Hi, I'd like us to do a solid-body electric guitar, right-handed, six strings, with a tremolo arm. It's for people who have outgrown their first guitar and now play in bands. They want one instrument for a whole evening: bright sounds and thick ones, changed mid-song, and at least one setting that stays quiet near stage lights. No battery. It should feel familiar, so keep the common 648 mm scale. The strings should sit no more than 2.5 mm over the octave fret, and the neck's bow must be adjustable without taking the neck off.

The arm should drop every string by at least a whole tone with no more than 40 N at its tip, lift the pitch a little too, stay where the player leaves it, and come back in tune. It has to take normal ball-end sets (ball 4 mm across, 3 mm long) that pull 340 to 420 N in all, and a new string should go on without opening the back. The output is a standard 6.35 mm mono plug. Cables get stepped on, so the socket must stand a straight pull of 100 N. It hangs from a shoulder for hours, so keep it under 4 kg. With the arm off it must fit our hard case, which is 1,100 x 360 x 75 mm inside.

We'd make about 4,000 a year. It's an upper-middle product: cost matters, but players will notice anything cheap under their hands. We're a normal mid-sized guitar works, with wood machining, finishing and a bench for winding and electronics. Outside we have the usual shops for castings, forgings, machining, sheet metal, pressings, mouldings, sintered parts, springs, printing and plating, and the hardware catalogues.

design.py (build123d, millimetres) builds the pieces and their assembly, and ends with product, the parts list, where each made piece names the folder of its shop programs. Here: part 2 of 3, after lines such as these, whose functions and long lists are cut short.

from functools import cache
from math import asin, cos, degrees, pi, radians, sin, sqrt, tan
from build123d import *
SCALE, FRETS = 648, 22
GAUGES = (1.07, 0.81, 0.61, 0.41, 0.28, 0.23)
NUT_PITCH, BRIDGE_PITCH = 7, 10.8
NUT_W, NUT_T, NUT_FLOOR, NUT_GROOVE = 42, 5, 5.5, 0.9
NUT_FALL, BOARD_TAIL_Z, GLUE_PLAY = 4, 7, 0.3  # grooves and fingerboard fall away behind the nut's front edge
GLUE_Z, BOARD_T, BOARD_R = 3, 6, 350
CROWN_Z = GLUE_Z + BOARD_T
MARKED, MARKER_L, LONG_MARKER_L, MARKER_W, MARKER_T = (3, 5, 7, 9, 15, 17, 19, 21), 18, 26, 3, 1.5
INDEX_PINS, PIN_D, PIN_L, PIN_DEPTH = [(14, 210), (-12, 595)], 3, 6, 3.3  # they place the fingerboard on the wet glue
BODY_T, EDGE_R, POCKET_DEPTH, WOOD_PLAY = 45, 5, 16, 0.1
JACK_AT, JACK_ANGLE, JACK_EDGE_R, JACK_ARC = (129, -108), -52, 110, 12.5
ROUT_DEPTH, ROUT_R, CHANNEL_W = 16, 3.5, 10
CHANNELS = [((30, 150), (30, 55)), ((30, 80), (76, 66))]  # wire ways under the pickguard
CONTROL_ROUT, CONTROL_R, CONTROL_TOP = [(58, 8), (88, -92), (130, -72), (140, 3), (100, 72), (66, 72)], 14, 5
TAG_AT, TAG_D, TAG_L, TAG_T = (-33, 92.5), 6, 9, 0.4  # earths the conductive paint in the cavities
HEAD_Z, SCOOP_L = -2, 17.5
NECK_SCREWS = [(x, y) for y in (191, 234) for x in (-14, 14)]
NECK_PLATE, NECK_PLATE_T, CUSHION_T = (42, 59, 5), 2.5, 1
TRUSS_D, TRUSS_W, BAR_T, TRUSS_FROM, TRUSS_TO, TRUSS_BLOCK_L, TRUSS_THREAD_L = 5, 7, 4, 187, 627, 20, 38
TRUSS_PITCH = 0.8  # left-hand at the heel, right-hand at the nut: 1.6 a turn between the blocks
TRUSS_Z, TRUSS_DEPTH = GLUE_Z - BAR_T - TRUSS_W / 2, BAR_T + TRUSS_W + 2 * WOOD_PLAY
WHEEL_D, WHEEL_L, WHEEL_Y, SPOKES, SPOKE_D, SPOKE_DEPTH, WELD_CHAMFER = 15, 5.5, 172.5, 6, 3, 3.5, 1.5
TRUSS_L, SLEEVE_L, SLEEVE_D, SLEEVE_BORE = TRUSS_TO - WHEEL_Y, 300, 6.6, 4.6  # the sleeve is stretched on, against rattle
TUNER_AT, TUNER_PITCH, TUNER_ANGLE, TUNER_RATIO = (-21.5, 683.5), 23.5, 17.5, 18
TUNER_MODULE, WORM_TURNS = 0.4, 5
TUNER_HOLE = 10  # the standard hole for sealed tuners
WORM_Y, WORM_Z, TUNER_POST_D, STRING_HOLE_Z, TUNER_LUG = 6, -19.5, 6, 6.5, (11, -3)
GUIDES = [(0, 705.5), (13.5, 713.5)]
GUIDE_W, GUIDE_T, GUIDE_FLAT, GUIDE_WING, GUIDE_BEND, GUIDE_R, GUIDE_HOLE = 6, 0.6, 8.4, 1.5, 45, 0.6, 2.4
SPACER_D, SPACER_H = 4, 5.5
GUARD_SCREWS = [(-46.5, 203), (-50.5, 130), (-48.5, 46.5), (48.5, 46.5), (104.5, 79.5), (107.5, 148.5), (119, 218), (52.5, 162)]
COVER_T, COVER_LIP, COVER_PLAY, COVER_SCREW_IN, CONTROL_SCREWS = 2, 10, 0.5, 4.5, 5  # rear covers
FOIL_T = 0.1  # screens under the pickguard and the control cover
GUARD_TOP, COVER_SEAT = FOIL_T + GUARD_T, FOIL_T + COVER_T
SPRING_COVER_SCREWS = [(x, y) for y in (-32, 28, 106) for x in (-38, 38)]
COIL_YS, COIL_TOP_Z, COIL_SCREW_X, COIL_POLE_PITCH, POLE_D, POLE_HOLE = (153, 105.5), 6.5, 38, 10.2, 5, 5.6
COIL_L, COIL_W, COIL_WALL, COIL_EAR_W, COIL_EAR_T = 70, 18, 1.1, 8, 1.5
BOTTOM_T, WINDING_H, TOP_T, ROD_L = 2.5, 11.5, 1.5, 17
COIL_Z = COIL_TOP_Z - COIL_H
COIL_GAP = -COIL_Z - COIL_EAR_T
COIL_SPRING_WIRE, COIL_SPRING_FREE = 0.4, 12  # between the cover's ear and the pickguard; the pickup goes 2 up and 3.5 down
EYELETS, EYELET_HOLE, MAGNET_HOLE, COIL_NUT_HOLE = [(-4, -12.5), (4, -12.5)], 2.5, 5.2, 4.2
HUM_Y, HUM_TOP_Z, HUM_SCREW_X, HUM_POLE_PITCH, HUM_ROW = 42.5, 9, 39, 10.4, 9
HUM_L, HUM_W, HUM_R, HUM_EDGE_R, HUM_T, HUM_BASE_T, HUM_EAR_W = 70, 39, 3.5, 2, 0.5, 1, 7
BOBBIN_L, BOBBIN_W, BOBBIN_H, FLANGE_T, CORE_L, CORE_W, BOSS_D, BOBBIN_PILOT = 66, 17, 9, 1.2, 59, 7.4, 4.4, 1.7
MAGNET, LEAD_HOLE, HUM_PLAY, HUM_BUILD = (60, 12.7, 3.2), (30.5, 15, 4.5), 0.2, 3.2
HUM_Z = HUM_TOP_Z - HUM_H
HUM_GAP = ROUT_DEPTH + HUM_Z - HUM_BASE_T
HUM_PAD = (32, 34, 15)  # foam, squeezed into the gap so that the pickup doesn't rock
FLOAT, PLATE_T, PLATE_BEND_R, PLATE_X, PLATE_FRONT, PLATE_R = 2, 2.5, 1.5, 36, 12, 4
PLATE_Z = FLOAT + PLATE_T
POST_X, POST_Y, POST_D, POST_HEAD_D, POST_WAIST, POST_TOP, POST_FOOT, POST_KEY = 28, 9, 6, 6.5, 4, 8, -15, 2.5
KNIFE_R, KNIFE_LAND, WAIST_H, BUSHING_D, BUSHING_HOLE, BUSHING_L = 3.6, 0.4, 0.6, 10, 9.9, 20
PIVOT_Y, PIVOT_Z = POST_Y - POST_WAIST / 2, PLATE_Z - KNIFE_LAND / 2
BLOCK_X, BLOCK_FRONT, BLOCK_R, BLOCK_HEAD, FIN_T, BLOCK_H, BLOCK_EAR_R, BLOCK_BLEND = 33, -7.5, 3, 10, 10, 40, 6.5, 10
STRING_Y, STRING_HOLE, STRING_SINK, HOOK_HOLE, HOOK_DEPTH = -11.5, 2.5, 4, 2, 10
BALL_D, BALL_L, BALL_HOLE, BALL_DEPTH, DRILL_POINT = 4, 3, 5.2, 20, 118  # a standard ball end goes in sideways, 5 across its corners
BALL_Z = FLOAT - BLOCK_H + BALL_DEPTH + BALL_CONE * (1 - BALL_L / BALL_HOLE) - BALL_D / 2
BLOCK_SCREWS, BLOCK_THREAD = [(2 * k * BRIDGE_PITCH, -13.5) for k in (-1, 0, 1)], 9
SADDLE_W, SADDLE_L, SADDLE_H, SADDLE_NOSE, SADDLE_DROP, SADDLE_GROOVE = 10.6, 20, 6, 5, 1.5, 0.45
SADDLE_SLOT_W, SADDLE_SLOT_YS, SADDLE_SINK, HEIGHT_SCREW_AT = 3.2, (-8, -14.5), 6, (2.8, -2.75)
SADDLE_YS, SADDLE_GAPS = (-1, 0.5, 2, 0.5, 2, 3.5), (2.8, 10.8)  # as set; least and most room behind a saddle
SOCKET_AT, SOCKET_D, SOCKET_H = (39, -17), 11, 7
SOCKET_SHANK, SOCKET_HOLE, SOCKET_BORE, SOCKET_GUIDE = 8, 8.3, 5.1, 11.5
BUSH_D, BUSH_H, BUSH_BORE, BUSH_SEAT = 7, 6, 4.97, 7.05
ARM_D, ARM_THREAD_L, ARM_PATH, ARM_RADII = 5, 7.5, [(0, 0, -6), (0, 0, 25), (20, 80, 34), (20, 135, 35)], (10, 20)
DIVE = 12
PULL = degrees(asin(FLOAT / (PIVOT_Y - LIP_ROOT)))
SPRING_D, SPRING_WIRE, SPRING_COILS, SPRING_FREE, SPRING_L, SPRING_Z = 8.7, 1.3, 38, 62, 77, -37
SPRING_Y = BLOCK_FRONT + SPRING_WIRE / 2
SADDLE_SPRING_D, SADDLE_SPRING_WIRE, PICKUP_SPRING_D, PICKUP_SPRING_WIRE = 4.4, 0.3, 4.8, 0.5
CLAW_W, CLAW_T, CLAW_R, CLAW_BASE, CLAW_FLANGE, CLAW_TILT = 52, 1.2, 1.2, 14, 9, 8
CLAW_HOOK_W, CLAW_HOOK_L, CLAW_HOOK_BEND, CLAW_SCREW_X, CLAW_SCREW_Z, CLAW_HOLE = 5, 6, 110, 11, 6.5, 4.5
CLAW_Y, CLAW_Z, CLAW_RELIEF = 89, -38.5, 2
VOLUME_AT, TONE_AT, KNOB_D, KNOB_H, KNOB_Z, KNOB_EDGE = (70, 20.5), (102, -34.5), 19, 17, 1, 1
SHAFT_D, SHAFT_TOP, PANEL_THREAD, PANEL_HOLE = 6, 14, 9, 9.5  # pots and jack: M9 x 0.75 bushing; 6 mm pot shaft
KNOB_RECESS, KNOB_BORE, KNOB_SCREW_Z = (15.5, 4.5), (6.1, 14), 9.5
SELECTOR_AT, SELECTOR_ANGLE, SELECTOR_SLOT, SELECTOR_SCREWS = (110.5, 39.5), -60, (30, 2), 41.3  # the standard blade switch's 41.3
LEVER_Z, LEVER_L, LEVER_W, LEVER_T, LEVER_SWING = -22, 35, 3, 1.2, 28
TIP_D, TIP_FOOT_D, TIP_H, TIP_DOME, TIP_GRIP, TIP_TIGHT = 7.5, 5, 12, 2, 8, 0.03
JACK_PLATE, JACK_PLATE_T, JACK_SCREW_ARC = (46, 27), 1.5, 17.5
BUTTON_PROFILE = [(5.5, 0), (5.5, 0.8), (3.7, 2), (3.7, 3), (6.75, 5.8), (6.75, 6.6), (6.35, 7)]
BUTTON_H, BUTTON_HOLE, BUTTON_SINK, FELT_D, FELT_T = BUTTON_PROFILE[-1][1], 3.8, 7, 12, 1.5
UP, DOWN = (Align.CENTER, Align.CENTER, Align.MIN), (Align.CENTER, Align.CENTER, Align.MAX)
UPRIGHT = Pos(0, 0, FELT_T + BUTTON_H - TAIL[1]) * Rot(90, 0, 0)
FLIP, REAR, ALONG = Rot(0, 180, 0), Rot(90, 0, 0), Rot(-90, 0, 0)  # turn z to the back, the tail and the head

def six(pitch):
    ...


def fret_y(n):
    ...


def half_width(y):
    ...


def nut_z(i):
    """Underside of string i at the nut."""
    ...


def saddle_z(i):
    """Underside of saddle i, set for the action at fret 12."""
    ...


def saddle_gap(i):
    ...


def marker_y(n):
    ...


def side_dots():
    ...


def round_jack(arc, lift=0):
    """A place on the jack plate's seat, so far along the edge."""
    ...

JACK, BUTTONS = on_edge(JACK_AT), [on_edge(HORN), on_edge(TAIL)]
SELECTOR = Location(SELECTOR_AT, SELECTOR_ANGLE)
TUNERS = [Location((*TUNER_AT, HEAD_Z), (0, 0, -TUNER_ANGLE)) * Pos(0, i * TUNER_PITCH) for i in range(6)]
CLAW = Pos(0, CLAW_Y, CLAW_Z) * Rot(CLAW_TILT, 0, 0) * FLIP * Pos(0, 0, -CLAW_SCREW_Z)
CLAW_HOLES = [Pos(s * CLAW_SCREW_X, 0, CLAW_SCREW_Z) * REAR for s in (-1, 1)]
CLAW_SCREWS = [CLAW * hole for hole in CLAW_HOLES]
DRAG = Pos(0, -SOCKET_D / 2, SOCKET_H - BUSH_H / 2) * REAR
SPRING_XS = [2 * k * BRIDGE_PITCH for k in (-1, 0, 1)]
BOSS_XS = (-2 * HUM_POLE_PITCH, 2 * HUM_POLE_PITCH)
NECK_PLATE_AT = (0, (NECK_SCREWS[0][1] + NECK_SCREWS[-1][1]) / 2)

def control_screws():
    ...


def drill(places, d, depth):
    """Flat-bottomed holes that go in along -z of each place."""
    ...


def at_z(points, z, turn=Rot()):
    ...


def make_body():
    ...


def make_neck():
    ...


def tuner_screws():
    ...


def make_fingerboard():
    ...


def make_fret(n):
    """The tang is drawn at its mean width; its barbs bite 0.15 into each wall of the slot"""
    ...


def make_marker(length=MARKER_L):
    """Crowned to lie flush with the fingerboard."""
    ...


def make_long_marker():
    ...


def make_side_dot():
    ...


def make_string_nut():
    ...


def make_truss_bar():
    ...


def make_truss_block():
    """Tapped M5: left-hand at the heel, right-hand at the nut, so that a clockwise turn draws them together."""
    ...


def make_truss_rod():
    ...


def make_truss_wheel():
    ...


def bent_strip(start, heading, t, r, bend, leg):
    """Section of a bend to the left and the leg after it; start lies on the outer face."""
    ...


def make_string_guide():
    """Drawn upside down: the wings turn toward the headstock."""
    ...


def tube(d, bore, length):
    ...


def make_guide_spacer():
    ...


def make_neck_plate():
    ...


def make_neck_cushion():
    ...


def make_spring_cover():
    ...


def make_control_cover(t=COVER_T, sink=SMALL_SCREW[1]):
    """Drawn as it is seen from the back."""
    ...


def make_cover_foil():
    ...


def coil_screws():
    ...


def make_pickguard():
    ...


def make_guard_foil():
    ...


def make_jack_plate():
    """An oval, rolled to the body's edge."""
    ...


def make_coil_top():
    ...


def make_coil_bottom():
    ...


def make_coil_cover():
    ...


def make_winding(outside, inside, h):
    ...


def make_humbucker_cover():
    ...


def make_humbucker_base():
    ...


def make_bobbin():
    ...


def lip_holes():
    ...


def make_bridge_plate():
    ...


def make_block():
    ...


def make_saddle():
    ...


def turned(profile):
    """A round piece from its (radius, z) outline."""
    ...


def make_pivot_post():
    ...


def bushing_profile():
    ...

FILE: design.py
def make_post_bushing():
    """Knurled outside, M6 inside."""
    return turned([(POST_D / 2, -BUSHING_L), *bushing_profile(), (POST_D / 2, 0)])


def socket_profile():
    r, collar, foot = SOCKET_SHANK / 2 + 0.01, SOCKET_D / 2, -PLATE_T - BLOCK_HEAD
    return [(r - 0.4, foot), (r, foot + 1), (r, 0), (collar, 0), (collar, SOCKET_H - 0.5), (collar - 0.5, SOCKET_H)]


def make_arm_socket():
    """Knurled into the block. A bush and a plain bore take the arm's bending above its M5 thread."""
    profile, floor = socket_profile(), SOCKET_H - SOCKET_GUIDE
    with BuildPart() as socket:
        add(turned([(ARM_D / 2, profile[0][1]), *profile, (SOCKET_BORE / 2, SOCKET_H), (SOCKET_BORE / 2, floor), (ARM_D / 2, floor)]))
        drill([(0, 0, SOCKET_H)], BUSH_SEAT, BUSH_H)
        drill([DRAG], 3, SOCKET_D / 2)  # M3
    return socket.part


def make_arm_bush():
    """Nylon, tight on the arm; the screw in the collar squeezes it to set the drag and take up wear."""
    return turned([(BUSH_BORE / 2, 0), (BUSH_D / 2, 0), (BUSH_D / 2, BUSH_H), (BUSH_BORE / 2 + 0.3, BUSH_H), (BUSH_BORE / 2, BUSH_H - 0.3)])


def make_arm():
    with BuildPart() as arm:
        with BuildLine():
            FilletPolyline(*ARM_PATH, radius=ARM_RADII)
        with BuildSketch(Plane.XY.offset(ARM_PATH[0][2])):
            Circle(ARM_D / 2)
        sweep()
        chamfer(arm.faces().filter_by(GeomType.PLANE).edges(), 0.5)
    return arm.part


def make_claw():
    """The flange's inner face, on which the screw heads bear, lies at y = 0."""
    with BuildPart() as claw:
        with Locations((0, -CLAW_R)):
            Box(CLAW_W, CLAW_BASE - CLAW_RELIEF, CLAW_T, align=(Align.CENTER, Align.MAX, Align.MIN))
        extrude(Plane.YZ * bent_strip((-CLAW_R, 0), (1, 0), CLAW_T, CLAW_R, 90, CLAW_FLANGE), CLAW_W / 2, both=True)
        hook = bent_strip((CLAW_R + CLAW_BASE, 0), (1, 0), CLAW_T, CLAW_R, CLAW_HOOK_BEND, CLAW_HOOK_L)
        for x in SPRING_XS:
            extrude(Plane((x, 0, 0), (0, -1, 0), (-1, 0, 0)) * hook, CLAW_HOOK_W / 2, both=True)
            with Locations((x, -CLAW_R)):
                Box(CLAW_HOOK_W, CLAW_BASE, CLAW_T, align=(Align.CENTER, Align.MAX, Align.MIN))
        drill(CLAW_HOLES, CLAW_HOLE, CLAW_T)
    return claw.part


def make_tremolo_spring():
    """Both its lengths count from the block's face to the claw; the pin in the block's foot and the loop over the claw add 6.5, and are left undrawn"""
    return tube(SPRING_D, SPRING_D - 2 * SPRING_WIRE, SPRING_L)


def make_saddle_spring(i):
    """One spring, squeezed to the gap behind saddle i."""
    return tube(SADDLE_SPRING_D, SADDLE_SPRING_D - 2 * SADDLE_SPRING_WIRE, saddle_gap(i))


def make_coil_spring():
    return tube(PICKUP_SPRING_D, PICKUP_SPRING_D - 2 * COIL_SPRING_WIRE, COIL_GAP)


def make_humbucker_spring():
    return tube(PICKUP_SPRING_D, PICKUP_SPRING_D - 2 * PICKUP_SPRING_WIRE, HUM_GAP)


def make_humbucker_pad():
    with BuildPart() as pad:
        Box(*HUM_PAD, align=UP)
    return pad.part


# Knobs and buttons

def make_knob():
    with BuildPart() as knob:
        Cylinder(KNOB_D / 2, KNOB_H, align=UP)
        fillet(knob.edges().sort_by(Axis.Z)[-1], KNOB_EDGE)
        for d, depth in (KNOB_RECESS, KNOB_BORE):
            drill([FLIP], d, depth)
        drill([Pos(0, -KNOB_D / 2, KNOB_SCREW_Z) * REAR], 4, KNOB_D / 2)  # M4
    return knob.part


def make_selector_tip():
    """Widest at its shoulder, where the mould parts."""
    with BuildPart() as tip:
        add(turned([(0, 0), (TIP_FOOT_D / 2, 0), (TIP_D / 2, TIP_GRIP), (TIP_D / 2, TIP_H - TIP_DOME), (0, TIP_H - TIP_DOME)]))
        with BuildSketch(Plane.XZ):
            with BuildLine():
                dome = TangentArc((0, TIP_H), (TIP_D / 2, TIP_H - TIP_DOME), tangent=(1, 0))
                Polyline(dome @ 1, (0, TIP_H - TIP_DOME), dome @ 0)
            make_face()
        revolve(axis=Axis.Z)
        Box(LEVER_W - TIP_TIGHT, LEVER_T, TIP_GRIP, align=UP, mode=Mode.SUBTRACT)
    return tip.part


def make_strap_button():
    sink = (BUTTON_SINK - BUTTON_HOLE) / 2
    return turned([(BUTTON_HOLE / 2, 0), *BUTTON_PROFILE, (BUTTON_SINK / 2, BUTTON_H), (BUTTON_HOLE / 2, BUTTON_H - sink)])


def make_felt_washer():
    return tube(FELT_D, BUTTON_HOLE, FELT_T)

# Bought parts

def make_screw(d, length, head_d=0, head_h=0, point=0, key=0):
    """Pan head if it has a height, else countersunk; no head is a set screw. Cross recess unless a key size is given."""
    r, tip = d / 2, [(0, -length), (0.1 * d, -length), (d / 2, point - length)] if point else [(0, -length), (0.38 * d, -length), (d / 2, 0.12 * d - length)]
    pan = [(r, 0), (head_d / 2, 0), (head_d / 2, 0.45 * head_h), (0.42 * head_d, 0.8 * head_h), (0.29 * head_d, head_h)]
    head = pan if head_h else [(r, r - head_d / 2), (head_d / 2, 0)] if head_d else [(r, 0)]
    with BuildPart() as screw:
        add(turned([*tip, *head, (0, head_h)]))
        with BuildSketch(Plane.XY.offset(head_h)):
            if key:
                RegularPolygon(key / 2, 6, major_radius=False)
            else:
                Rectangle(d, d / 4)
                Rectangle(d / 4, d)
        extrude(amount=-0.4 * d, mode=Mode.SUBTRACT)
    return screw.part


def wood_screw(d, length):
    return make_screw(d, length, 2 * d, point=1.2 * d)


def tapping_screw(d, length):
    return make_screw(d, length, 1.9 * d, 0.83 * d, point=0.8 * d)


def set_screw(d, length):
    return make_screw(d, length, key=d / 2)


def hexagon(af, h, bore):
    with BuildPart() as part:
        with BuildSketch():
            RegularPolygon(af / 2, 6, major_radius=False)
            Circle(bore / 2, mode=Mode.SUBTRACT)
        extrude(amount=h)
    return part.part


HEAD_T = HEAD_Z + POCKET_DEPTH
WORM = Pos(-13, WORM_Y, WORM_Z) * Rot(0, -90, 0) * Rot(0, 0, 90)


def make_tuner_case():
    with BuildPart() as case:
        with Locations((0, 0, -HEAD_T)):
            Cylinder(TUNER_HOLE / 2 - 0.05, 7, align=UP)
            Cylinder(8.5, 11, align=DOWN)
            with Locations(TUNER_LUG):
                Cylinder(3.5, 1.5, align=DOWN)
        with Locations((-2.5, WORM_Y, WORM_Z)):
            Cylinder(4.5, 21, rotation=(0, 90, 0))
        drill([WORM], 5.8, 19)
        drill([Pos(0, 0, WORM_Z + 1)], 8.4, 2)
        drill([Pos(*TUNER_LUG, -HEAD_T)], 2.2, 1.5)
        drill([Pos()], 8, HEAD_T)
        Hole(TUNER_POST_D / 2 + 0.05)
    return case.part


def worm_groove():
    """One turn of the worm's groove, with its middle on -x, toward the wheel."""
    m, r = TUNER_MODULE, WORM_Y - TUNER_RATIO * TUNER_MODULE / 2
    half = [(r + h * m, pi * m / 4 + h * m * tan(radians(20))) for h in (-1.25, 1.4)]
    with BuildPart() as groove:
        with BuildLine():
            helix = Helix(pi * m, pi * m, r)
        with BuildSketch(Plane.XZ):
            Polygon(*half, *[(x, -z) for x, z in half[::-1]], align=None)
        sweep(path=helix, is_frenet=True)
    return Pos(0, 0, -pi * m / 2) * groove.part


def make_tuner_key():
    """Along z, from the mouth of the case."""
    with BuildPart() as key:
        with BuildSketch(Plane.XZ):
            Polygon((-6.5, 6.5), (6.5, 6.5), (9.5, 12), (8, 20), (-8, 20), (-9.5, 12), align=None)
            fillet(vertices(), 2.5)
        extrude(amount=4, both=True)
        with BuildSketch():
            Ellipse(10.5, 3.8)
        extrude(amount=21, mode=Mode.INTERSECT)
        add(turned([(0, -18), (2.85, -18), (2.85, 0.05), (3.8, 0.05), (2.6, 7), (0, 7)]))
        groove = worm_groove()
        for k in range(WORM_TURNS):
            add(Pos(0, 0, WORM.position.X + (k - WORM_TURNS // 2) * pi * TUNER_MODULE) * groove, mode=Mode.SUBTRACT)
    return key.part


def make_tuner_post():
    """With the thumbwheel that locks the string."""
    r, back = TUNER_POST_D / 2, -HEAD_T - 11.05
    with BuildPart() as post:
        add(turned([(0, back - 4), (6, back - 4), (6.5, back - 3.5), (6.5, back), (r, back), (r, 4.5), (r - 0.5, STRING_HOLE_Z), (r, 8.5),
                    (r, 9.5), (r - 0.5, 10), (1.5, 10), (1.5, 8.5), (0, 8.5)]))
        with Locations(Pos(0, 0, STRING_HOLE_Z) * Rot(0, 90, 0)):
            Hole(0.9)
        pitch_r = TUNER_RATIO * TUNER_MODULE / 2
        with BuildSketch(Plane.XY.offset(WORM_Z)):
            with PolarLocations(pitch_r, TUNER_RATIO, 90):
                Polygon((-0.7, -0.26), (0, -0.24), (0.35, -0.07), (0.35, 0.07), (0, 0.24), (-0.7, 0.26), align=None)
        extrude(amount=0.75, both=True)
    return post.part


def make_tuner_bush():
    with BuildPart() as bush:
        add(hexagon(10, 2.5, TUNER_POST_D + 0.1))
        with Locations(FLIP):
            add(tube(8, TUNER_POST_D + 0.1, 13))
    return bush.part


POT_LUGS = [(x, -11, -5) for x in (-5, 0, 5)]
SWITCH_LUGS = [(x, -7.5, -18) for x in (-4, 0)]
SELECTOR_LUGS = [(x, 0, -30) for x in (-12, -4, 4, 12)]
JACK_LUGS = [(x, 0, -12) for x in (-7, 7)]


def make_pot(switch=False):
    """The panel's inner face lies at z = 0."""
    with BuildPart() as pot:
        Cylinder(PANEL_THREAD / 2, CONTROL_TOP + 4, align=UP)
        Cylinder(8.5, 10, align=DOWN)
        with Locations([(x, y + 2.5, z) for x, y, z in POT_LUGS]):
            Box(2.5, 6, 0.6)
        if switch:
            Box(12, 11, 24, align=DOWN)
            with Locations([(x, y + 1.5, z) for x, y, z in SWITCH_LUGS]):
                Box(2, 4, 0.6)
        drill([Pos(0, 0, CONTROL_TOP + 4)], SHAFT_D + 0.1, CONTROL_TOP + 12)
    return pot.part


def make_pot_shaft():
    with BuildPart() as shaft:
        with Locations((0, 0, -8)):
            Cylinder(SHAFT_D / 2, SHAFT_TOP + CONTROL_TOP + 8, align=UP)
    return shaft.part


def make_eyelet():
    """Its foot is rolled over under the plate."""
    r, foot = EYELET_HOLE / 2, -BOTTOM_T - 0.3
    return turned([(0.8, foot), (1.7, foot), (1.7, -BOTTOM_T), (r, -BOTTOM_T), (r, 0), (2, 0), (2, 0.4), (0.8, 0.4)])


def make_coil_nut():
    """Its knurled shank cuts its own seat; the screw pulls its body against the plate."""
    r = COIL_NUT_HOLE / 2
    return turned([(1.5, -1.5), (2.75, -1.5), (2.75, 0), (r, 0), (r, 1.5), (1.5, 1.5)])


def make_ball_end():
    """The string is looped round its waist."""
    r, end = BALL_D / 2, BALL_L / 2
    return turned([(1, -end), (r, -end), (r, -1), (r - 0.5, 0), (r, 1), (r, end), (1, end)])


def make_earth_tag():
    with BuildPart() as tag:
        Cylinder(TAG_D / 2, TAG_T, align=UP)
        Box(TAG_L, TAG_D / 2, TAG_T, align=(Align.MIN, Align.CENTER, Align.MIN))
        Hole(1.6)
    return tag.part


def make_grommet():
    r, t = LEAD_HOLE[2] / 2, HUM_BASE_T
    return turned([(1.5, -t - 1), (r + 1, -t - 1), (r + 1, -t), (r, -t), (r, 0), (r + 1, 0), (r + 1, 1), (1.5, 1)])


def make_capacitor():
    """Its legs lie on the tone pot's wiper lug and on the earthed lug of its switch."""
    with BuildPart() as capacitor:
        with Locations((0, -16, -11.5)):
            Box(4, 7, 14)
        for z, leg in ((POT_LUGS[1][2] - 0.6, 3.5), (SWITCH_LUGS[1][2] + 0.6, 6.5)):
            with Locations((0, -12.5 + leg / 2, z)):
                Box(0.6, leg, 0.6)
    return capacitor.part


def make_selector():
    pivot = LEVER_Z + CONTROL_TOP
    with BuildPart() as frame:
        Box(48, 10, 3, align=DOWN)
        Box(34, 10, 26, align=DOWN)
        with Locations([(x, y, z + 2) for x, y, z in SELECTOR_LUGS]):
            Box(2.5, 0.6, 5)
        with BuildSketch(Plane.XZ):
            with Locations((0, pivot)):
                Circle(4.1)
            for s in (-1, 1):
                with Locations(Location((0, pivot), s * LEVER_SWING)):
                    Rectangle(LEVER_W, LEVER_L, align=(Align.CENTER, Align.MIN))
            reach = LEVER_L * tan(radians(LEVER_SWING))
            Polygon((0, pivot), (reach, pivot + LEVER_L), (-reach, pivot + LEVER_L), align=None)
        extrude(amount=LEVER_T / 2 + 0.05, both=True, mode=Mode.SUBTRACT)
        with Locations((0, 0, pivot)):
            Cylinder(1.55, 10, rotation=(90, 0, 0), mode=Mode.SUBTRACT)
        drill([(s * SELECTOR_SCREWS / 2, 0) for s in (-1, 1)], 3, 3)  # M3
    return frame.part


def make_selector_lever():
    with BuildPart() as lever:
        Box(LEVER_W, LEVER_T, LEVER_L, align=UP)
        Cylinder(4, LEVER_T, rotation=(90, 0, 0))
        Cylinder(1.5, 10, rotation=(90, 0, 0))
    return lever.part


def make_jack():
    """Takes the standard 6.35 mono plug. Its shoulder lies at z = 0."""
    with BuildPart() as jack:
        Cylinder(PANEL_THREAD / 2, 4.5, align=UP)
        Cylinder(6, 2, align=DOWN)
        with Locations((0, 0, -2)):
            Cylinder(9, 4, align=DOWN)
        with Locations([(x, y, z + 3) for x, y, z in JACK_LUGS]):
            Box(0.6, 3, 7)
        with BuildSketch(Plane.YZ):
            Polygon((7.5, -5), (7.5, -19), (2.5, -23), (5, -26), (5.6, -26), (3.4, -23), (8.1, -19.3), (8.1, -5), align=None)
        extrude(amount=2.5, both=True)
        drill([Pos(0, 0, 5)], 6.4, 11)
    return jack.part


if __name__ == "__main__":
    small_screw = wood_screw(2.5, 12)
    coils = [Pos(0, y, COIL_Z) for y in COIL_YS]
    hum = Pos(0, HUM_Y, HUM_Z)
    bobbins = [hum * Pos(0, s * HUM_ROW, MAGNET[2]) for s in (-1, 1)]
    saddles = [Pos(x, SADDLE_YS[i], saddle_z(i)) for i, x in enumerate(six(BRIDGE_PITCH))]
    saddle_feet = [(x + s * HEIGHT_SCREW_AT[0], y + HEIGHT_SCREW_AT[1]) for x, y in zip(six(BRIDGE_PITCH), SADDLE_YS) for s in (-1, 1)]
    pots = [Pos(*VOLUME_AT, -CONTROL_TOP), Pos(*TONE_AT, -CONTROL_TOP) * Rot(0, 0, 90)]
    panels = [Pos(*VOLUME_AT), Pos(*TONE_AT), JACK * Pos(0, 0, JACK_PLATE_T)]
    knobs = at_z([VOLUME_AT, TONE_AT], KNOB_Z)
    socket = Pos(*SOCKET_AT, PLATE_Z)
    tag = Pos(*TAG_AT, -ROUT_DEPTH)
    truss = Pos(0, 0, TRUSS_Z) * ALONG
    heel = Pos(*NECK_PLATE_AT, -BODY_T) * FLIP
    JACK_SEAT = JACK * Pos(0, 0, sqrt(JACK_EDGE_R ** 2 - 6 ** 2) - JACK_EDGE_R)

    def copies(piece, places):
        return [UPRIGHT * place * piece for place in places]

    def fret(n):
        return UPRIGHT * Pos(0, fret_y(n), CROWN_Z) * make_fret(n)

    def saddle_springs(*strings):
        return copies(make_saddle_spring(strings[0]), [saddles[i] * Pos(0, -SADDLE_L, SADDLE_H / 2) * REAR for i in strings])

    assembly = Compound(children=[
        UPRIGHT * make_body(),  # Body-1
        UPRIGHT * make_neck(),  # Neck-1
        UPRIGHT * make_fingerboard(),  # Fingerboard-1
        *copies(make_marker(), [Pos(0, marker_y(n), CROWN_Z - MARKER_T) for n in MARKED]),  # Marker
        UPRIGHT * Pos(0, marker_y(12), CROWN_Z - MARKER_T) * make_long_marker(),  # Long marker-1
        *copies(make_side_dot(), side_dots()),  # Side dot
        *copies(Cylinder(PIN_D / 2, PIN_L, align=UP), at_z(INDEX_PINS, GLUE_Z - PIN_DEPTH)),  # Index pin
        UPRIGHT * Pos(0, SCALE + NUT_T / 2, NUT_FLOOR) * make_string_nut(),  # String nut-1
        fret(1),  # Fret 1-1
        fret(2),  # Fret 2-1
        fret(3),  # Fret 3-1
        fret(4),  # Fret 4-1
        fret(5),  # Fret 5-1
        fret(6),  # Fret 6-1
        fret(7),  # Fret 7-1
        fret(8),  # Fret 8-1
        fret(9),  # Fret 9-1
        fret(10),  # Fret 10-1
        fret(11),  # Fret 11-1
        fret(12),  # Fret 12-1
        fret(13),  # Fret 13-1
        fret(14),  # Fret 14-1
        fret(15),  # Fret 15-1
        fret(16),  # Fret 16-1
        fret(17),  # Fret 17-1
        fret(18),  # Fret 18-1
        fret(19),  # Fret 19-1
        fret(20),  # Fret 20-1
        fret(21),  # Fret 21-1
        fret(22),  # Fret 22-1
        UPRIGHT * Pos(0, TRUSS_FROM, GLUE_Z) * make_truss_bar(),  # Truss bar-1
        UPRIGHT * truss * Pos(0, 0, TRUSS_FROM) * make_truss_block(),  # Left-hand truss block-1
        UPRIGHT * truss * Pos(0, 0, TRUSS_TO - TRUSS_BLOCK_L) * make_truss_block(),  # Right-hand truss block-1
        UPRIGHT * truss * Pos(0, 0, WHEEL_Y) * make_truss_rod(),  # Truss rod-1
        UPRIGHT * truss * Pos(0, 0, (TRUSS_FROM + TRUSS_TO - SLEEVE_L) / 2) * tube(SLEEVE_D, SLEEVE_BORE, SLEEVE_L),  # Truss sleeve-1
        UPRIGHT * truss * Pos(0, 0, WHEEL_Y) * make_truss_wheel(),  # Truss wheel-1
        *copies(make_tuner_case(), TUNERS),  # Tuner case
        *copies(make_tuner_post(), TUNERS),  # Tuner post
        *copies(make_tuner_key(), [t * WORM for t in TUNERS]),  # Tuner key
        *copies(tube(14, 8.2, 1), TUNERS),  # Tuner washer
        *copies(make_tuner_bush(), [t * Pos(0, 0, 1) for t in TUNERS]),  # Tuner bush
        *copies(tapping_screw(2, 10), at_z(tuner_screws(), -POCKET_DEPTH - 1.5, FLIP)),  # Tuner screw
        *copies(make_guide_spacer(), at_z(GUIDES, HEAD_Z)),  # Guide spacer
        *copies(make_string_guide(), at_z(GUIDES, HEAD_Z + SPACER_H + GUIDE_T, FLIP)),  # String guide
        *copies(tapping_screw(2.2, 16), at_z(GUIDES, HEAD_Z + SPACER_H + GUIDE_T)),  # Guide screw
        UPRIGHT * heel * make_neck_cushion(),  # Neck cushion-1
        UPRIGHT * heel * Pos(0, 0, CUSHION_T) * make_neck_plate(),  # Neck plate-1
        *copies(wood_screw(4, 45), at_z(NECK_SCREWS, -BODY_T - CUSHION_T - NECK_PLATE_T, FLIP)),  # Neck screw
        UPRIGHT * tag * make_earth_tag(),  # Earth tag-1
        UPRIGHT * tag * Pos(0, 0, TAG_T) * tapping_screw(2.9, 9.5),  # Tag screw-1
        UPRIGHT * make_guard_foil(),  # Guard foil-1
        UPRIGHT * Pos(0, 0, FOIL_T) * make_pickguard(),  # Pickguard-1
        *copies(small_screw, at_z(GUARD_SCREWS, GUARD_TOP)),  # Guard screw
        *copies(make_coil_bottom(), [c * Pos(0, 0, -BOTTOM_T) for c in coils]),  # Coil bottom
        *copies(Cylinder(POLE_D / 2, ROD_L, align=UP), [c * Pos(x, 0, -BOTTOM_T + 0.5) for c in coils for x in six(COIL_POLE_PITCH)]),  # Rod magnet
        *copies(make_coil_top(), [c * Pos(0, 0, WINDING_H) for c in coils]),  # Coil top
        *copies(make_winding((COIL_L - 5, COIL_W - 4), (5 * COIL_POLE_PITCH + POLE_D, POLE_D), WINDING_H), coils),  # Single-coil winding
        *copies(make_eyelet(), [c * Pos(*e) for c in coils for e in EYELETS]),  # Eyelet
        *copies(make_coil_nut(), at_z(coil_screws(), COIL_Z - BOTTOM_T)),  # Coil nut
        *copies(make_coil_cover(), coils),  # Coil cover
        *copies(make_coil_spring(), at_z(coil_screws(), -COIL_GAP)),  # Coil spring
        *copies(make_screw(3, 16, 5.6, 2.4), at_z(coil_screws(), GUARD_TOP)),  # Coil screw
        UPRIGHT * hum * Pos(0, 0, -HUM_BASE_T) * make_humbucker_base(),  # Humbucker base-1
        UPRIGHT * hum * Pos(*LEAD_HOLE[:2]) * make_grommet(),  # Grommet-1
        UPRIGHT * hum * Box(*MAGNET, align=UP),  # Bar magnet-1
        *copies(make_bobbin(), bobbins),  # Bobbin
        *copies(make_winding((CORE_L + 2 * HUM_BUILD, CORE_W + 2 * HUM_BUILD), (CORE_L, CORE_W), BOBBIN_H - 2 * FLANGE_T), [b * Pos(0, 0, FLANGE_T) for b in bobbins]),  # Humbucker winding
        *copies(set_screw(POLE_D, 12), [b * Pos(x, 0, BOBBIN_H + up) for b, up in zip(bobbins, (HUM_T + 2 * HUM_PLAY, 0)) for x in six(HUM_POLE_PITCH)]),  # Pole screw
        *copies(tapping_screw(2.2, 9.5), [b * Pos(x, 0, -MAGNET[2] - HUM_BASE_T) * FLIP for b in bobbins for x in BOSS_XS]),  # Bobbin screw
        UPRIGHT * hum * make_humbucker_cover(),  # Humbucker cover-1
        *copies(make_humbucker_spring(), [Pos(s * HUM_SCREW_X, HUM_Y, -ROUT_DEPTH) for s in (-1, 1)]),  # Humbucker spring
        UPRIGHT * Pos(0, HUM_Y, (HUM_GAP - HUM_PAD[2]) / 2 - ROUT_DEPTH) * make_humbucker_pad(),  # Humbucker pad-1
        *copies(tapping_screw(2.9, 25), [hum * Pos(s * HUM_SCREW_X, 0) for s in (-1, 1)]),  # Humbucker screw
        *copies(make_post_bushing(), [Pos(s * POST_X, POST_Y) for s in (-1, 1)]),  # Post bushing
        *copies(make_pivot_post(), [Pos(s * POST_X, POST_Y) for s in (-1, 1)]),  # Pivot post
        UPRIGHT * make_bridge_plate(),  # Bridge plate-1
        UPRIGHT * Pos(0, 0, FLOAT) * make_block(),  # Block-1
        *copies(make_screw(3, 10, 6.7, key=2), at_z(BLOCK_SCREWS, PLATE_Z)),  # Block screw
        *copies(make_ball_end(), [Pos(x, STRING_Y, BALL_Z) * Rot(0, 90, 0) for x in six(BRIDGE_PITCH)]),  # Ball end
        *copies(make_saddle(), saddles),  # Saddle
        *copies(set_screw(3, 8), at_z(saddle_feet[:8], PLATE_Z + 8)),  # Height screw
        *copies(set_screw(3, 6), at_z(saddle_feet[8:], PLATE_Z + 6)),  # Short height screw
        *copies(make_screw(3, 16, 5.6, 2.4), lip_holes()),  # Length screw
        *saddle_springs(0),  # Saddle spring A
        *saddle_springs(1, 3),  # Saddle spring B
        *saddle_springs(2, 4),  # Saddle spring C
        *saddle_springs(5),  # Saddle spring D

        UPRIGHT * socket * make_arm_socket(),  # Arm socket-1
        UPRIGHT * socket * Pos(0, 0, SOCKET_H - BUSH_H) * make_arm_bush(),  # Arm bush-1
        UPRIGHT * Pos(*SOCKET_AT) * make_arm(),  # Arm-1
        UPRIGHT * socket * DRAG * Pos(0, 0, 3 - (SOCKET_D - BUSH_D) / 2) * set_screw(3, 3),  # Drag screw-1
        UPRIGHT * CLAW * make_claw(),  # Claw-1
        *copies(tapping_screw(4.2, 38), CLAW_SCREWS),  # Claw screw
        *copies(make_tremolo_spring(), [Pos(x, SPRING_Y, SPRING_Z) * ALONG for x in SPRING_XS]),  # Tremolo spring
        UPRIGHT * pots[0] * make_pot(),  # Volume pot-1
        UPRIGHT * pots[0] * make_pot_shaft(),  # Volume shaft-1
        UPRIGHT * pots[1] * make_pot(switch=True),  # Tone pot-1
        UPRIGHT * pots[1] * make_pot_shaft(),  # Tone shaft-1
        UPRIGHT * pots[1] * make_capacitor(),  # Capacitor-1
        *copies(tube(14, PANEL_THREAD + 0.2, 0.5), panels),  # Panel washer
        *copies(hexagon(12, 2, PANEL_THREAD), [p * Pos(0, 0, 0.5) for p in panels]),  # Panel nut
        *copies(make_knob(), knobs),  # Knob
        *copies(set_screw(4, 6), [k * Pos(0, -SHAFT_D / 2 - 6, KNOB_SCREW_Z) * REAR for k in knobs]),  # Knob screw
        UPRIGHT * SELECTOR * Pos(0, 0, -CONTROL_TOP) * make_selector(),  # Selector-1
        UPRIGHT * SELECTOR * Pos(0, 0, LEVER_Z) * make_selector_lever(),  # Selector lever-1
        UPRIGHT * SELECTOR * Pos(0, 0, LEVER_Z + LEVER_L - TIP_GRIP) * make_selector_tip(),  # Selector tip-1
        *copies(make_screw(3, 10, 5.6, 2.4), [SELECTOR * Pos(s * SELECTOR_SCREWS / 2, 0) for s in (-1, 1)]),  # Selector screw
        UPRIGHT * JACK * make_jack_plate(),  # Jack plate-1
        UPRIGHT * JACK_SEAT * make_jack(),  # Jack-1
        *copies(small_screw, [JACK * round_jack(s * JACK_SCREW_ARC, JACK_PLATE_T) for s in (-1, 1)]),  # Jack screw
        UPRIGHT * Pos(0, 0, -BODY_T) * FLIP * make_spring_cover(),  # Spring cover-1
        UPRIGHT * Pos(0, 0, COVER_SEAT - BODY_T) * FLIP * make_cover_foil(),  # Cover foil-1
        UPRIGHT * Pos(0, 0, COVER_T - BODY_T) * FLIP * make_control_cover(),  # Control cover-1
        *copies(small_screw, at_z(SPRING_COVER_SCREWS, -BODY_T - COVER_T, FLIP) + at_z(control_screws(), -BODY_T, FLIP)),  # Cover screw
        *copies(make_felt_washer(), BUTTONS),  # Felt washer
        *copies(make_strap_button(), [b * Pos(0, 0, FELT_T) for b in BUTTONS]),  # Strap button
        *copies(wood_screw(3.5, 30), [b * Pos(0, 0, FELT_T + BUTTON_H) for b in BUTTONS]),  # Button screw
    ])

    def spot(place, *point):
        """A point of the guitar on its back, or of a place on it, as it stands upright."""
        return [round(v, 3) for v in (UPRIGHT * place * Pos(*point)).position]

    def way(place, *direction):
        return [round(a - b, 3) for a, b in zip(spot(place, *direction), spot(place, 0, 0, 0))]

    def local(place, *point):
        return (place * Pos(*point)).position

    def all_of(name, count, first=1):
        return [f"{name}-{k}" for k in range(first, first + count)]

    def put(names, source=None, travel=50, **more):
        return {"put": [names] if isinstance(names, str) else names, **({"from": source, "travel": travel} if source else {}), **more}

    def made(name, material, finish, **more):
        return {name: {"folder": name.lower().replace(" ", "_").replace("-", "_"), "material": material, "finish": finish, **more}}

    def bought(name, what, finish="chrome", material="steel", **more):
        return {name: {"bought": what, "finish": finish, "material": material, **more}}

    def thread(male, d, pitch, z0, z1, x=0):
        return {"male": male, "d": d, "pitch": pitch, "from": [x, 0, z0], "to": [x, 0, z1]}

    def cable(d, finish, points, bodies=()):
        """Straight runs between the points, rounded at each corner."""
        points, through = [Vector(p) for p in points], []
        bodies = [*bodies, *["frame"] * len(points)]
        for k, (a, b) in enumerate(zip(points, points[1:])):
            run = (b - a).normalized()
            corner = run * min(d, (b - a).length / 4)
            ends = ((bodies[k], a + corner * (k > 0)), (bodies[k + 1], b - corner * (k < len(points) - 2)))
            through += [[body, spot(HERE, *p), way(HERE, *run)] for body, p in ends]
        return {"d": d, "finish": finish, "through": through}

    def string(i):
        r, x, nut_x = GAUGES[i] / 2, six(BRIDGE_PITCH)[i], six(NUT_PITCH)[i]
        top = SADDLE_H - SADDLE_GROOVE + r
        bridge = [(x, STRING_Y, BALL_Z - BALL_D / 2 + 0.5), (x, STRING_Y, PLATE_Z + r), local(saddles[i], 0, SADDLE_SLOT_YS[0] + 1.5, top),
                  local(saddles[i], 0, -3.5, top)]
        nut = [(nut_x, SCALE + y, nut_z(i) + r - y * tan(radians(NUT_FALL))) for y in (0, NUT_T)]
        guide = [(nut_x, GUIDES[i // 2 - 1][1] + s * GUIDE_W / 2, HEAD_Z + SPACER_H - r) for s in (-1, 1) if i > 1]
        post = [local(TUNERS[i], x, 0, STRING_HOLE_Z) for x in (TUNER_POST_D / 2, 0)]
        return cable(GAUGES[i], "nickel", bridge + nut + guide + post, ["bridge"] * 2 + [f"saddle {i + 1}"] * 2)

    def lead(finish, *points):
        return cable(1.2, f"{finish} plastic", points)

    def screen(*points):
        """The braid and jacket of a screened cable, round the leads that take the same way."""
        return cable(2.8, "grey plastic", points)

    def duct(lane, y, z):
        """From a pickup along the wire way into the control cavity."""
        (x, _), (turn, end) = CHANNELS[0][0], CHANNELS[1]
        side = 1.5 * lane - 2.25
        return [(x + side, y, z), (x + side, turn[1] + side, z), (end[0], end[1] + side, z)]

    HERE = Pos()
    FACE, BACK, HEAD, FOOT = way(HERE, 0, 0, 1), way(HERE, 0, 0, -1), way(HERE, 0, 1, 0), way(HERE, 0, -1, 0)
    PINK, DARK, WHITE = "#e9b9bb paint", "#3a3833 chrome", "#f1f0ea plastic"
    volume, tone = [[local(p, *lug) for lug in POT_LUGS] for p in pots]
    split = [local(pots[1], *lug) for lug in SWITCH_LUGS]
    selector = [local(SELECTOR, x, y, z - CONTROL_TOP) for x, y, z in SELECTOR_LUGS]
    tip, sleeve = [local(JACK_SEAT, *lug) for lug in JACK_LUGS]
    earth, low = local(pots[0], 0, 0, -10), Vector(0, 0, -4)
    tone_case, selector_frame = local(pots[1], 0, 0, -24), local(SELECTOR, 0, -5, -15)
    eyelets = [[local(c, *e, -BOTTOM_T) for e in EYELETS] for c in coils]
    starts, finishes = [[local(b, CORE_L / 2 + 2, s * 2, BOBBIN_H / 2) for b in bobbins] for s in (-1, 1)]
    lead_out = [local(hum, LEAD_HOLE[0] + 1, LEAD_HOLE[1] + 1, 6), local(hum, *LEAD_HOLE[:2], 1.5)]
    hum_run = [local(hum, *LEAD_HOLE[:2], -4), *duct(1.5, 66, -9.5)]
    jack_run = [(80, -5, -26), (88, -45, -32), local(JACK_SEAT, 0, 0, -48)]
    TUNER = "locking tuner 18:1, sealed worm gear, for a 10 mm hole"
    VOLUME, TONE = "potentiometer 250k log, 17 mm, M9 bushing", "push-pull potentiometer 250k log with switch, 17 mm, M9 bushing"
    SADDLE_SPRINGS = [f"Saddle spring {name}" for name in ("A-1", "B-1", "C-1", "B-2", "C-2", "D-1")]
    HEIGHT_SCREWS = all_of("Height screw", 8) + all_of("Short height screw", 4)
    SWITCH = "five-way blade switch with detent and barbed lever"

    product = {
        "name": "Electric guitar with tremolo",
        "yearly": 4000,
        "pieces": {
            **made("Body", "basswood", PINK),
            **made("Neck", "maple", "#f6c985 varnish"),
            **made("Fingerboard", "rosewood", "rosewood"),
            **made("Marker", "acetate", "#e6ddd2 plastic"),
            **made("Long marker", "acetate", "#e6ddd2 plastic"),
            **made("Side dot", "acetate", "#e6ddd2 plastic"),
            **bought("Index pin", "ISO2338 3x6", "steel"),
            **made("String nut", "bakelite", "#4a342e plastic"),
            **{f"Fret {n}": {"bought": f"fret, stainless wire 2.4 x 1.1, radiused and cut {2 * half_width(fret_y(n)):.1f} long",
                             "finish": "stainless steel", "material": "stainless steel"} for n in range(1, FRETS + 1)},
            **made("Truss bar", "structural steel S355", "steel"),
            **made("Right-hand truss block", "structural steel S355", "steel", threads=[thread(False, TRUSS_D, TRUSS_PITCH, 0, TRUSS_BLOCK_L)]),
            **made("Left-hand truss block", "structural steel S355", "steel", threads=[thread(False, TRUSS_D, TRUSS_PITCH, 0, TRUSS_BLOCK_L)]),
            **made("Truss rod", "structural steel S355", "steel",
                   threads=[thread(True, TRUSS_D, TRUSS_PITCH, z, z + TRUSS_THREAD_L) for z in (0, TRUSS_L - TRUSS_THREAD_L)]),
            **made("Truss wheel", "stainless steel 304", "stainless steel"),
            **bought("Truss sleeve", "silicone sleeving 4.6 x 1", "blue rubber", "silicone"),
            **bought("Tuner case", TUNER, material="zinc", threads=[thread(False, 8, 0.75, 7 - HEAD_T, -HEAD_T)]),
            **bought("Tuner post", TUNER),
            **bought("Tuner key", TUNER, material="zinc"),
            **bought("Tuner washer", "tuner washer 14 x 8.2 x 1"),
            **bought("Tuner bush", "tuner bush M8 x 0.75, 10 across flats", threads=[thread(True, 8, 0.75, 0, -13)]),
            **bought("Tuner screw", "TAPPING 2x10"),
            **made("Guide spacer", "stainless steel 304", "stainless steel"),
            **made("String guide", "stainless steel 304", "stainless steel"),
            **bought("Guide screw", "TAPPING 2.2x16"),
            **made("Neck cushion", "ABS", "black plastic"),
            **made("Neck plate", "steel DC01", "chrome"),
            **bought("Neck screw", "WOOD 4x45"),
            **bought("Earth tag", "solder tag, tinned brass, hole 3.2", "tin", "brass"),
            **bought("Tag screw", "TAPPING 2.9x9.5"),
            **made("Guard foil", "aluminium 1050-H14", "aluminium"),
            **made("Pickguard", "PVC", WHITE),
            **bought("Guard screw", "WOOD 2.5x12"),
            **made("Coil bottom", "phenolic laminate", "black plastic"),
            **made("Coil top", "phenolic laminate", "black plastic"),
            **bought("Rod magnet", "alnico 5 rod magnet 5 x 17", "steel", "alnico", grams=2.4),
            # The coils are wound in place from bought wire, over tape, and waxed; they are drawn solid
            **bought("Single-coil winding", "enamelled copper wire 0.063, 8000 turns, 6 kohm", "copper", "copper", grams=28),
            **bought("Eyelet", "solder eyelet 2.5 x 3.5", "brass", "brass", set=True),
            **bought("Coil nut", "broaching nut M3 for laminate, knurled, for a 4.2 hole", "steel", threads=[thread(False, 3, 0.5, -1.5, 1.5)]),
            **made("Coil cover", "ABS", WHITE),
            **made("Coil spring", "stainless spring steel 301", "stainless steel"),
            **bought("Coil screw", "ISO7045 M3x16"),
            **made("Humbucker base", "nickel silver", "#3a3833 nickel"),
            **bought("Grommet", "silicone grommet, bore 3, for a 4.5 hole in 1 mm sheet", "black rubber", "silicone"),
            **bought("Bar magnet", "alnico 5 bar magnet 60 x 12.7 x 3.2", "steel", "alnico", grams=18),
            **made("Bobbin", "PBT-GF30", "black plastic"),
            **bought("Humbucker winding", "enamelled copper wire 0.056, 5000 turns, 4.8 kohm", "copper", "copper", grams=15),
            **bought("Pole screw", "ISO4026 M5x12"),  # locked by the wax that the pickup is potted in, which is left out
            **bought("Bobbin screw", "TAPPING 2.2x9.5"),
            **made("Humbucker cover", "nickel silver", DARK),
            **made("Humbucker spring", "stainless spring steel 301", "stainless steel"),
            **made("Humbucker pad", "foam", "black foam"),
            **bought("Humbucker screw", "TAPPING 2.9x25", "blackened steel"),
            **made("Post bushing", "free-cutting steel 11SMnPb30", "nickel", threads=[thread(False, POST_D, 1, -BUSHING_L, 0)]),
            **made("Pivot post", "case-hardening steel 16MnCr5", "chrome", threads=[thread(True, POST_D, 1, POST_FOOT, 1)]),
            **made("Bridge plate", "steel DC01", DARK),
            **made("Block", "mild steel S235", "zinc steel"),
            **bought("Block screw", "ISO10642 M3x10"),
            **bought("Ball end", "ball end of a guitar string, set 0.009 to 0.042 in", "brass", "brass"),  # each is twisted into its string, which holds it
            **made("Saddle", "sintered stainless steel", "#6b6b6c steel"),
            **bought("Height screw", "ISO4026 M3x8"),
            **bought("Short height screw", "ISO4026 M3x6"),
            **bought("Length screw", "ISO7045 M3x16"),
            **{k: v for size in "ABCD" for k, v in made(f"Saddle spring {size}", "stainless spring steel 301", "stainless steel").items()},
            **made("Arm socket", "free-cutting steel 11SMnPb30", "chrome", threads=[thread(False, ARM_D, 0.8, -PLATE_T - BLOCK_HEAD, SOCKET_H - SOCKET_GUIDE)]),
            **made("Arm", "alloy steel 42CrMo4", "chrome", threads=[thread(True, ARM_D, 0.8, ARM_PATH[0][2], ARM_PATH[0][2] + ARM_THREAD_L)]),
            **made("Arm bush", "PA6", "black plastic"),
            **bought("Drag screw", "ISO4026 M3x3"),
            **made("Claw", "steel DC01", "nickel"),
            **bought("Claw screw", "TAPPING 4.2x38"),
            **made("Tremolo spring", "spring steel", "nickel"),
            **bought("Volume pot", VOLUME, "steel", grams=9, threads=[thread(True, PANEL_THREAD, 0.75, 0, CONTROL_TOP + 4)]),
            **bought("Volume shaft", VOLUME, "brass", "brass"),
            **bought("Tone pot", TONE, "steel", grams=14, threads=[thread(True, PANEL_THREAD, 0.75, 0, CONTROL_TOP + 4)]),
            **bought("Tone shaft", TONE, "brass", "brass"),
            **bought("Capacitor", "film capacitor 22 nF 100 V", "orange plastic", "PET"),
            **bought("Panel washer", "lock washer with inner teeth, 14 x 9.2 x 0.5"),
            **bought("Panel nut", "panel nut M9 x 0.75, 12 across flats", threads=[thread(False, PANEL_THREAD, 0.75, 0, 2)]),
            **made("Knob", "brass C360", DARK),
            **bought("Knob screw", "ISO4026 M4x6", "blackened steel"),
            **bought("Selector", SWITCH, "blackened steel", grams=20, threads=[thread(False, 3, 0.5, -3, 0, s * SELECTOR_SCREWS / 2) for s in (-1, 1)]),
            **bought("Selector lever", SWITCH),
            **made("Selector tip", "ABS", "#5a403c plastic"),
            **bought("Selector screw", "ISO7045 M3x10"),
            **made("Jack plate", "steel DC01", "chrome"),
            **bought("Jack", "mono jack socket 6.35 mm, M9 bushing", threads=[thread(True, PANEL_THREAD, 0.75, 0, 4.5)]),
            **bought("Jack screw", "WOOD 2.5x12"),
            **made("Spring cover", "ABS", WHITE),
            **made("Cover foil", "aluminium 1050-H14", "aluminium"),
            **made("Control cover", "ABS", WHITE),
            **bought("Cover screw", "WOOD 2.5x12"),
            **made("Felt washer", "felt", "black felt"),
            **made("Strap button", "brass C360", "chrome"),
            **bought("Button screw", "WOOD 3.5x30"),
        },
        "bodies": {
            "frame": ["Body-1"],
            "bridge": ["Bridge plate-1", "Block-1", "Arm socket-1", "Arm bush-1", "Drag screw-1", *all_of("Block screw", 3), *all_of("Ball end", 6), *SADDLE_SPRINGS],
            **{f"saddle {k}": [f"Saddle-{k}", *HEIGHT_SCREWS[2 * k - 2:2 * k]] for k in range(1, 7)},
            **{f"length screw {k}": [f"Length screw-{k}"] for k in range(1, 7)},
            "arm": ["Arm-1"],
            "truss": ["Truss rod-1", "Truss wheel-1", "Truss sleeve-1"],
            "volume": ["Volume shaft-1", "Knob-1", "Knob screw-1"],
            "tone": ["Tone shaft-1", "Knob-2", "Knob screw-2"],
            "lever": ["Selector lever-1", "Selector tip-1"],
            **{f"{part} {k}": [f"Tuner {part}-{k}"] for k in range(1, 7) for part in ("key", "post")},
        },
        "joins": [
            ["Fingerboard-1", "Neck-1", "glue"],
            *[[name, "Fingerboard-1", "glue"] for name in (*all_of("Marker", 8), "Long marker-1", *all_of("Side dot", 10), "String nut-1")],
            *[[f"Fret {n}-1", "Fingerboard-1", "glue"] for n in range(1, FRETS + 1)],  # pressed into the wet glue; the tang's barbs hold them down at once
            *[[f"{hand}-hand truss block-1", "Truss bar-1", "weld"] for hand in ("Left", "Right")],  # TIG
            ["Truss wheel-1", "Truss rod-1", "weld"],  # TIG, in the wheel's chamfer and dressed flush
            ["Truss sleeve-1", "Truss rod-1", "press"],  # stretched on
            *[[f"Rod magnet-{k + 1}", f"Coil {end}-{k // 6 + 1}", "glue"] for k in range(12) for end in ("bottom", "top")],
            *[[f"Coil nut-{k + 1}", f"Coil bottom-{k // 2 + 1}", "press"] for k in range(4)],
            *[[f"Eyelet-{k + 1}", f"Coil bottom-{k // 2 + 1}", "stake"] for k in range(4)],
            *[[f"Single-coil winding-{k + 1}", f"Rod magnet-{6 * k + 1}", "tie"] for k in range(2)],
            *[[f"Humbucker winding-{k}", f"Bobbin-{k}", "tie"] for k in (1, 2)],
            ["Bar magnet-1", "Humbucker base-1", "glue"],
            ["Humbucker cover-1", "Humbucker base-1", "solder"],  # a short tack with an iron in the middle of each long side, not a whole seam
            ["Humbucker pad-1", "Body-1", "glue"],
            ["Guard foil-1", "Pickguard-1", "glue"],  # self-adhesive
            ["Cover foil-1", "Control cover-1", "glue"],
            *[[name, "Body-1", "press"] for name in all_of("Post bushing", 2)],
            ["Arm socket-1", "Block-1", "press"],
            ["Capacitor-1", "Tone pot-1", "solder"],
            ["Selector tip-1", "Selector lever-1", "press"],  # over the lever's barbs, which are left undrawn
        ],

        # The heights of saddles, posts and pickups and the claw's place are set by their screws, and drawn as set
        "joints": [
            {"name": "tremolo", "type": "hinge", "on": "frame", "moves": "bridge", "at": spot(HERE, 0, PIVOT_Y, PIVOT_Z), "axis": [-1, 0, 0],
             "range": [-round(PULL, 1), DIVE]},
            {"name": "swing", "type": "screw", "on": "bridge", "moves": "arm", "at": spot(socket, 0, 0, 0), "axis": FACE, "pitch": 0.8,
             "range": [-360, 8100], "comes_out": True, "holds_by": ["Arm bush-1", "Arm-1"]},  # after 7.5 turns it is simply pulled out
            *[{"name": f"saddle {k}", "type": "slide", "on": "bridge", "moves": f"saddle {k}", "at": spot(hole, 0, 0, 0), "axis": HEAD,
               "range": [gap - saddle_gap(k - 1) for gap in SADDLE_GAPS]} for k, hole in enumerate(lip_holes(), 1)],
            *[{"name": f"length screw {k}", "type": "hinge", "on": "bridge", "moves": f"length screw {k}", "at": spot(hole, 0, 0, 0), "axis": FOOT,
               "range": [720 * (gap - saddle_gap(k - 1)) for gap in SADDLE_GAPS]} for k, hole in enumerate(lip_holes(), 1)],
            {"name": "relief", "type": "screw", "on": "frame", "moves": "truss", "at": spot(truss, 0, 0, TRUSS_FROM), "axis": HEAD, "pitch": -TRUSS_PITCH,
             "range": [-135, 135]},
            {"name": "volume", "type": "hinge", "on": "frame", "moves": "volume", "at": spot(pots[0], 0, 0, 0), "axis": FACE, "range": [0, 300],
             "holds_by": ["Volume pot-1", "Volume shaft-1"]},
            {"name": "tone", "type": "turn-slide", "on": "frame", "moves": "tone", "at": spot(pots[1], 0, 0, 0), "axis": FACE,
             "range": {"turn": [0, 300], "slide": [0, 3.5]}, "holds_by": ["Tone pot-1", "Tone shaft-1"]},
            {"name": "selector", "type": "hinge", "on": "frame", "moves": "lever", "at": spot(SELECTOR, 0, 0, LEVER_Z), "axis": way(SELECTOR, 0, 1, 0),
             "range": [-LEVER_SWING, LEVER_SWING], "holds_by": ["Selector-1", "Selector lever-1"]},
            *[{"name": f"key {k}", "type": "hinge", "on": "frame", "moves": f"key {k}", "at": spot(t, 0, WORM_Y, WORM_Z), "axis": way(t, -1, 0, 0),
               "holds_by": [f"Tuner case-{k}", f"Tuner key-{k}"]} for k, t in enumerate(TUNERS, 1)],
            *[{"name": f"post {k}", "type": "hinge", "on": "frame", "moves": f"post {k}", "at": spot(t, 0, 0, 0), "axis": FACE} for k, t in enumerate(TUNERS, 1)],
        ],
        "couples": [
            *[{"follows": f"post {k}", "drive": f"key {k}", "ratio": -1 / TUNER_RATIO, "between": [f"Tuner post-{k}", f"Tuner key-{k}"]} for k in range(1, 7)],
            *[{"follows": f"saddle {k}", "drive": f"length screw {k}", "ratio": 0.5 / 360, "between": [f"Saddle-{k}", f"Length screw-{k}"]} for k in range(1, 7)],
        ],
        "stops": [
            {"joint": "tremolo", "at": DIVE, "between": ["Block-1", "Body-1"]},
            {"joint": "tremolo", "at": -round(PULL, 1), "between": ["Bridge plate-1", "Body-1"]},
            *[{"joint": "selector", "at": s * LEVER_SWING, "between": ["Selector lever-1", "Selector-1"]} for s in (-1, 1)],
        ],
        "springs": [
            *[{"copy": f"Tremolo spring-{k}", "from": ["bridge", spot(HERE, x, SPRING_Y, SPRING_Z)],
               "to": ["frame", spot(HERE, x, SPRING_Y + SPRING_L, SPRING_Z)]} for k, x in enumerate(SPRING_XS, 1)],
            *[{"copy": f"Coil spring-{k}", "from": ["frame", spot(HERE, *p, -COIL_GAP)], "to": ["frame", spot(HERE, *p, 0)]} for k, p in enumerate(coil_screws(), 1)],
            *[{"copy": f"Humbucker spring-{k}", "from": ["frame", spot(HERE, s * HUM_SCREW_X, HUM_Y, -ROUT_DEPTH)],
               "to": ["frame", spot(hum, s * HUM_SCREW_X, 0, -HUM_BASE_T)]} for k, s in ((1, -1), (2, 1))],
            *[{"copy": SADDLE_SPRINGS[i], "from": ["bridge", spot(hole, 0, 0, -PLATE_T)],
               "to": [f"saddle {i + 1}", spot(hole, 0, 0, -PLATE_T - saddle_gap(i))]} for i, hole in enumerate(lip_holes())],
        ],
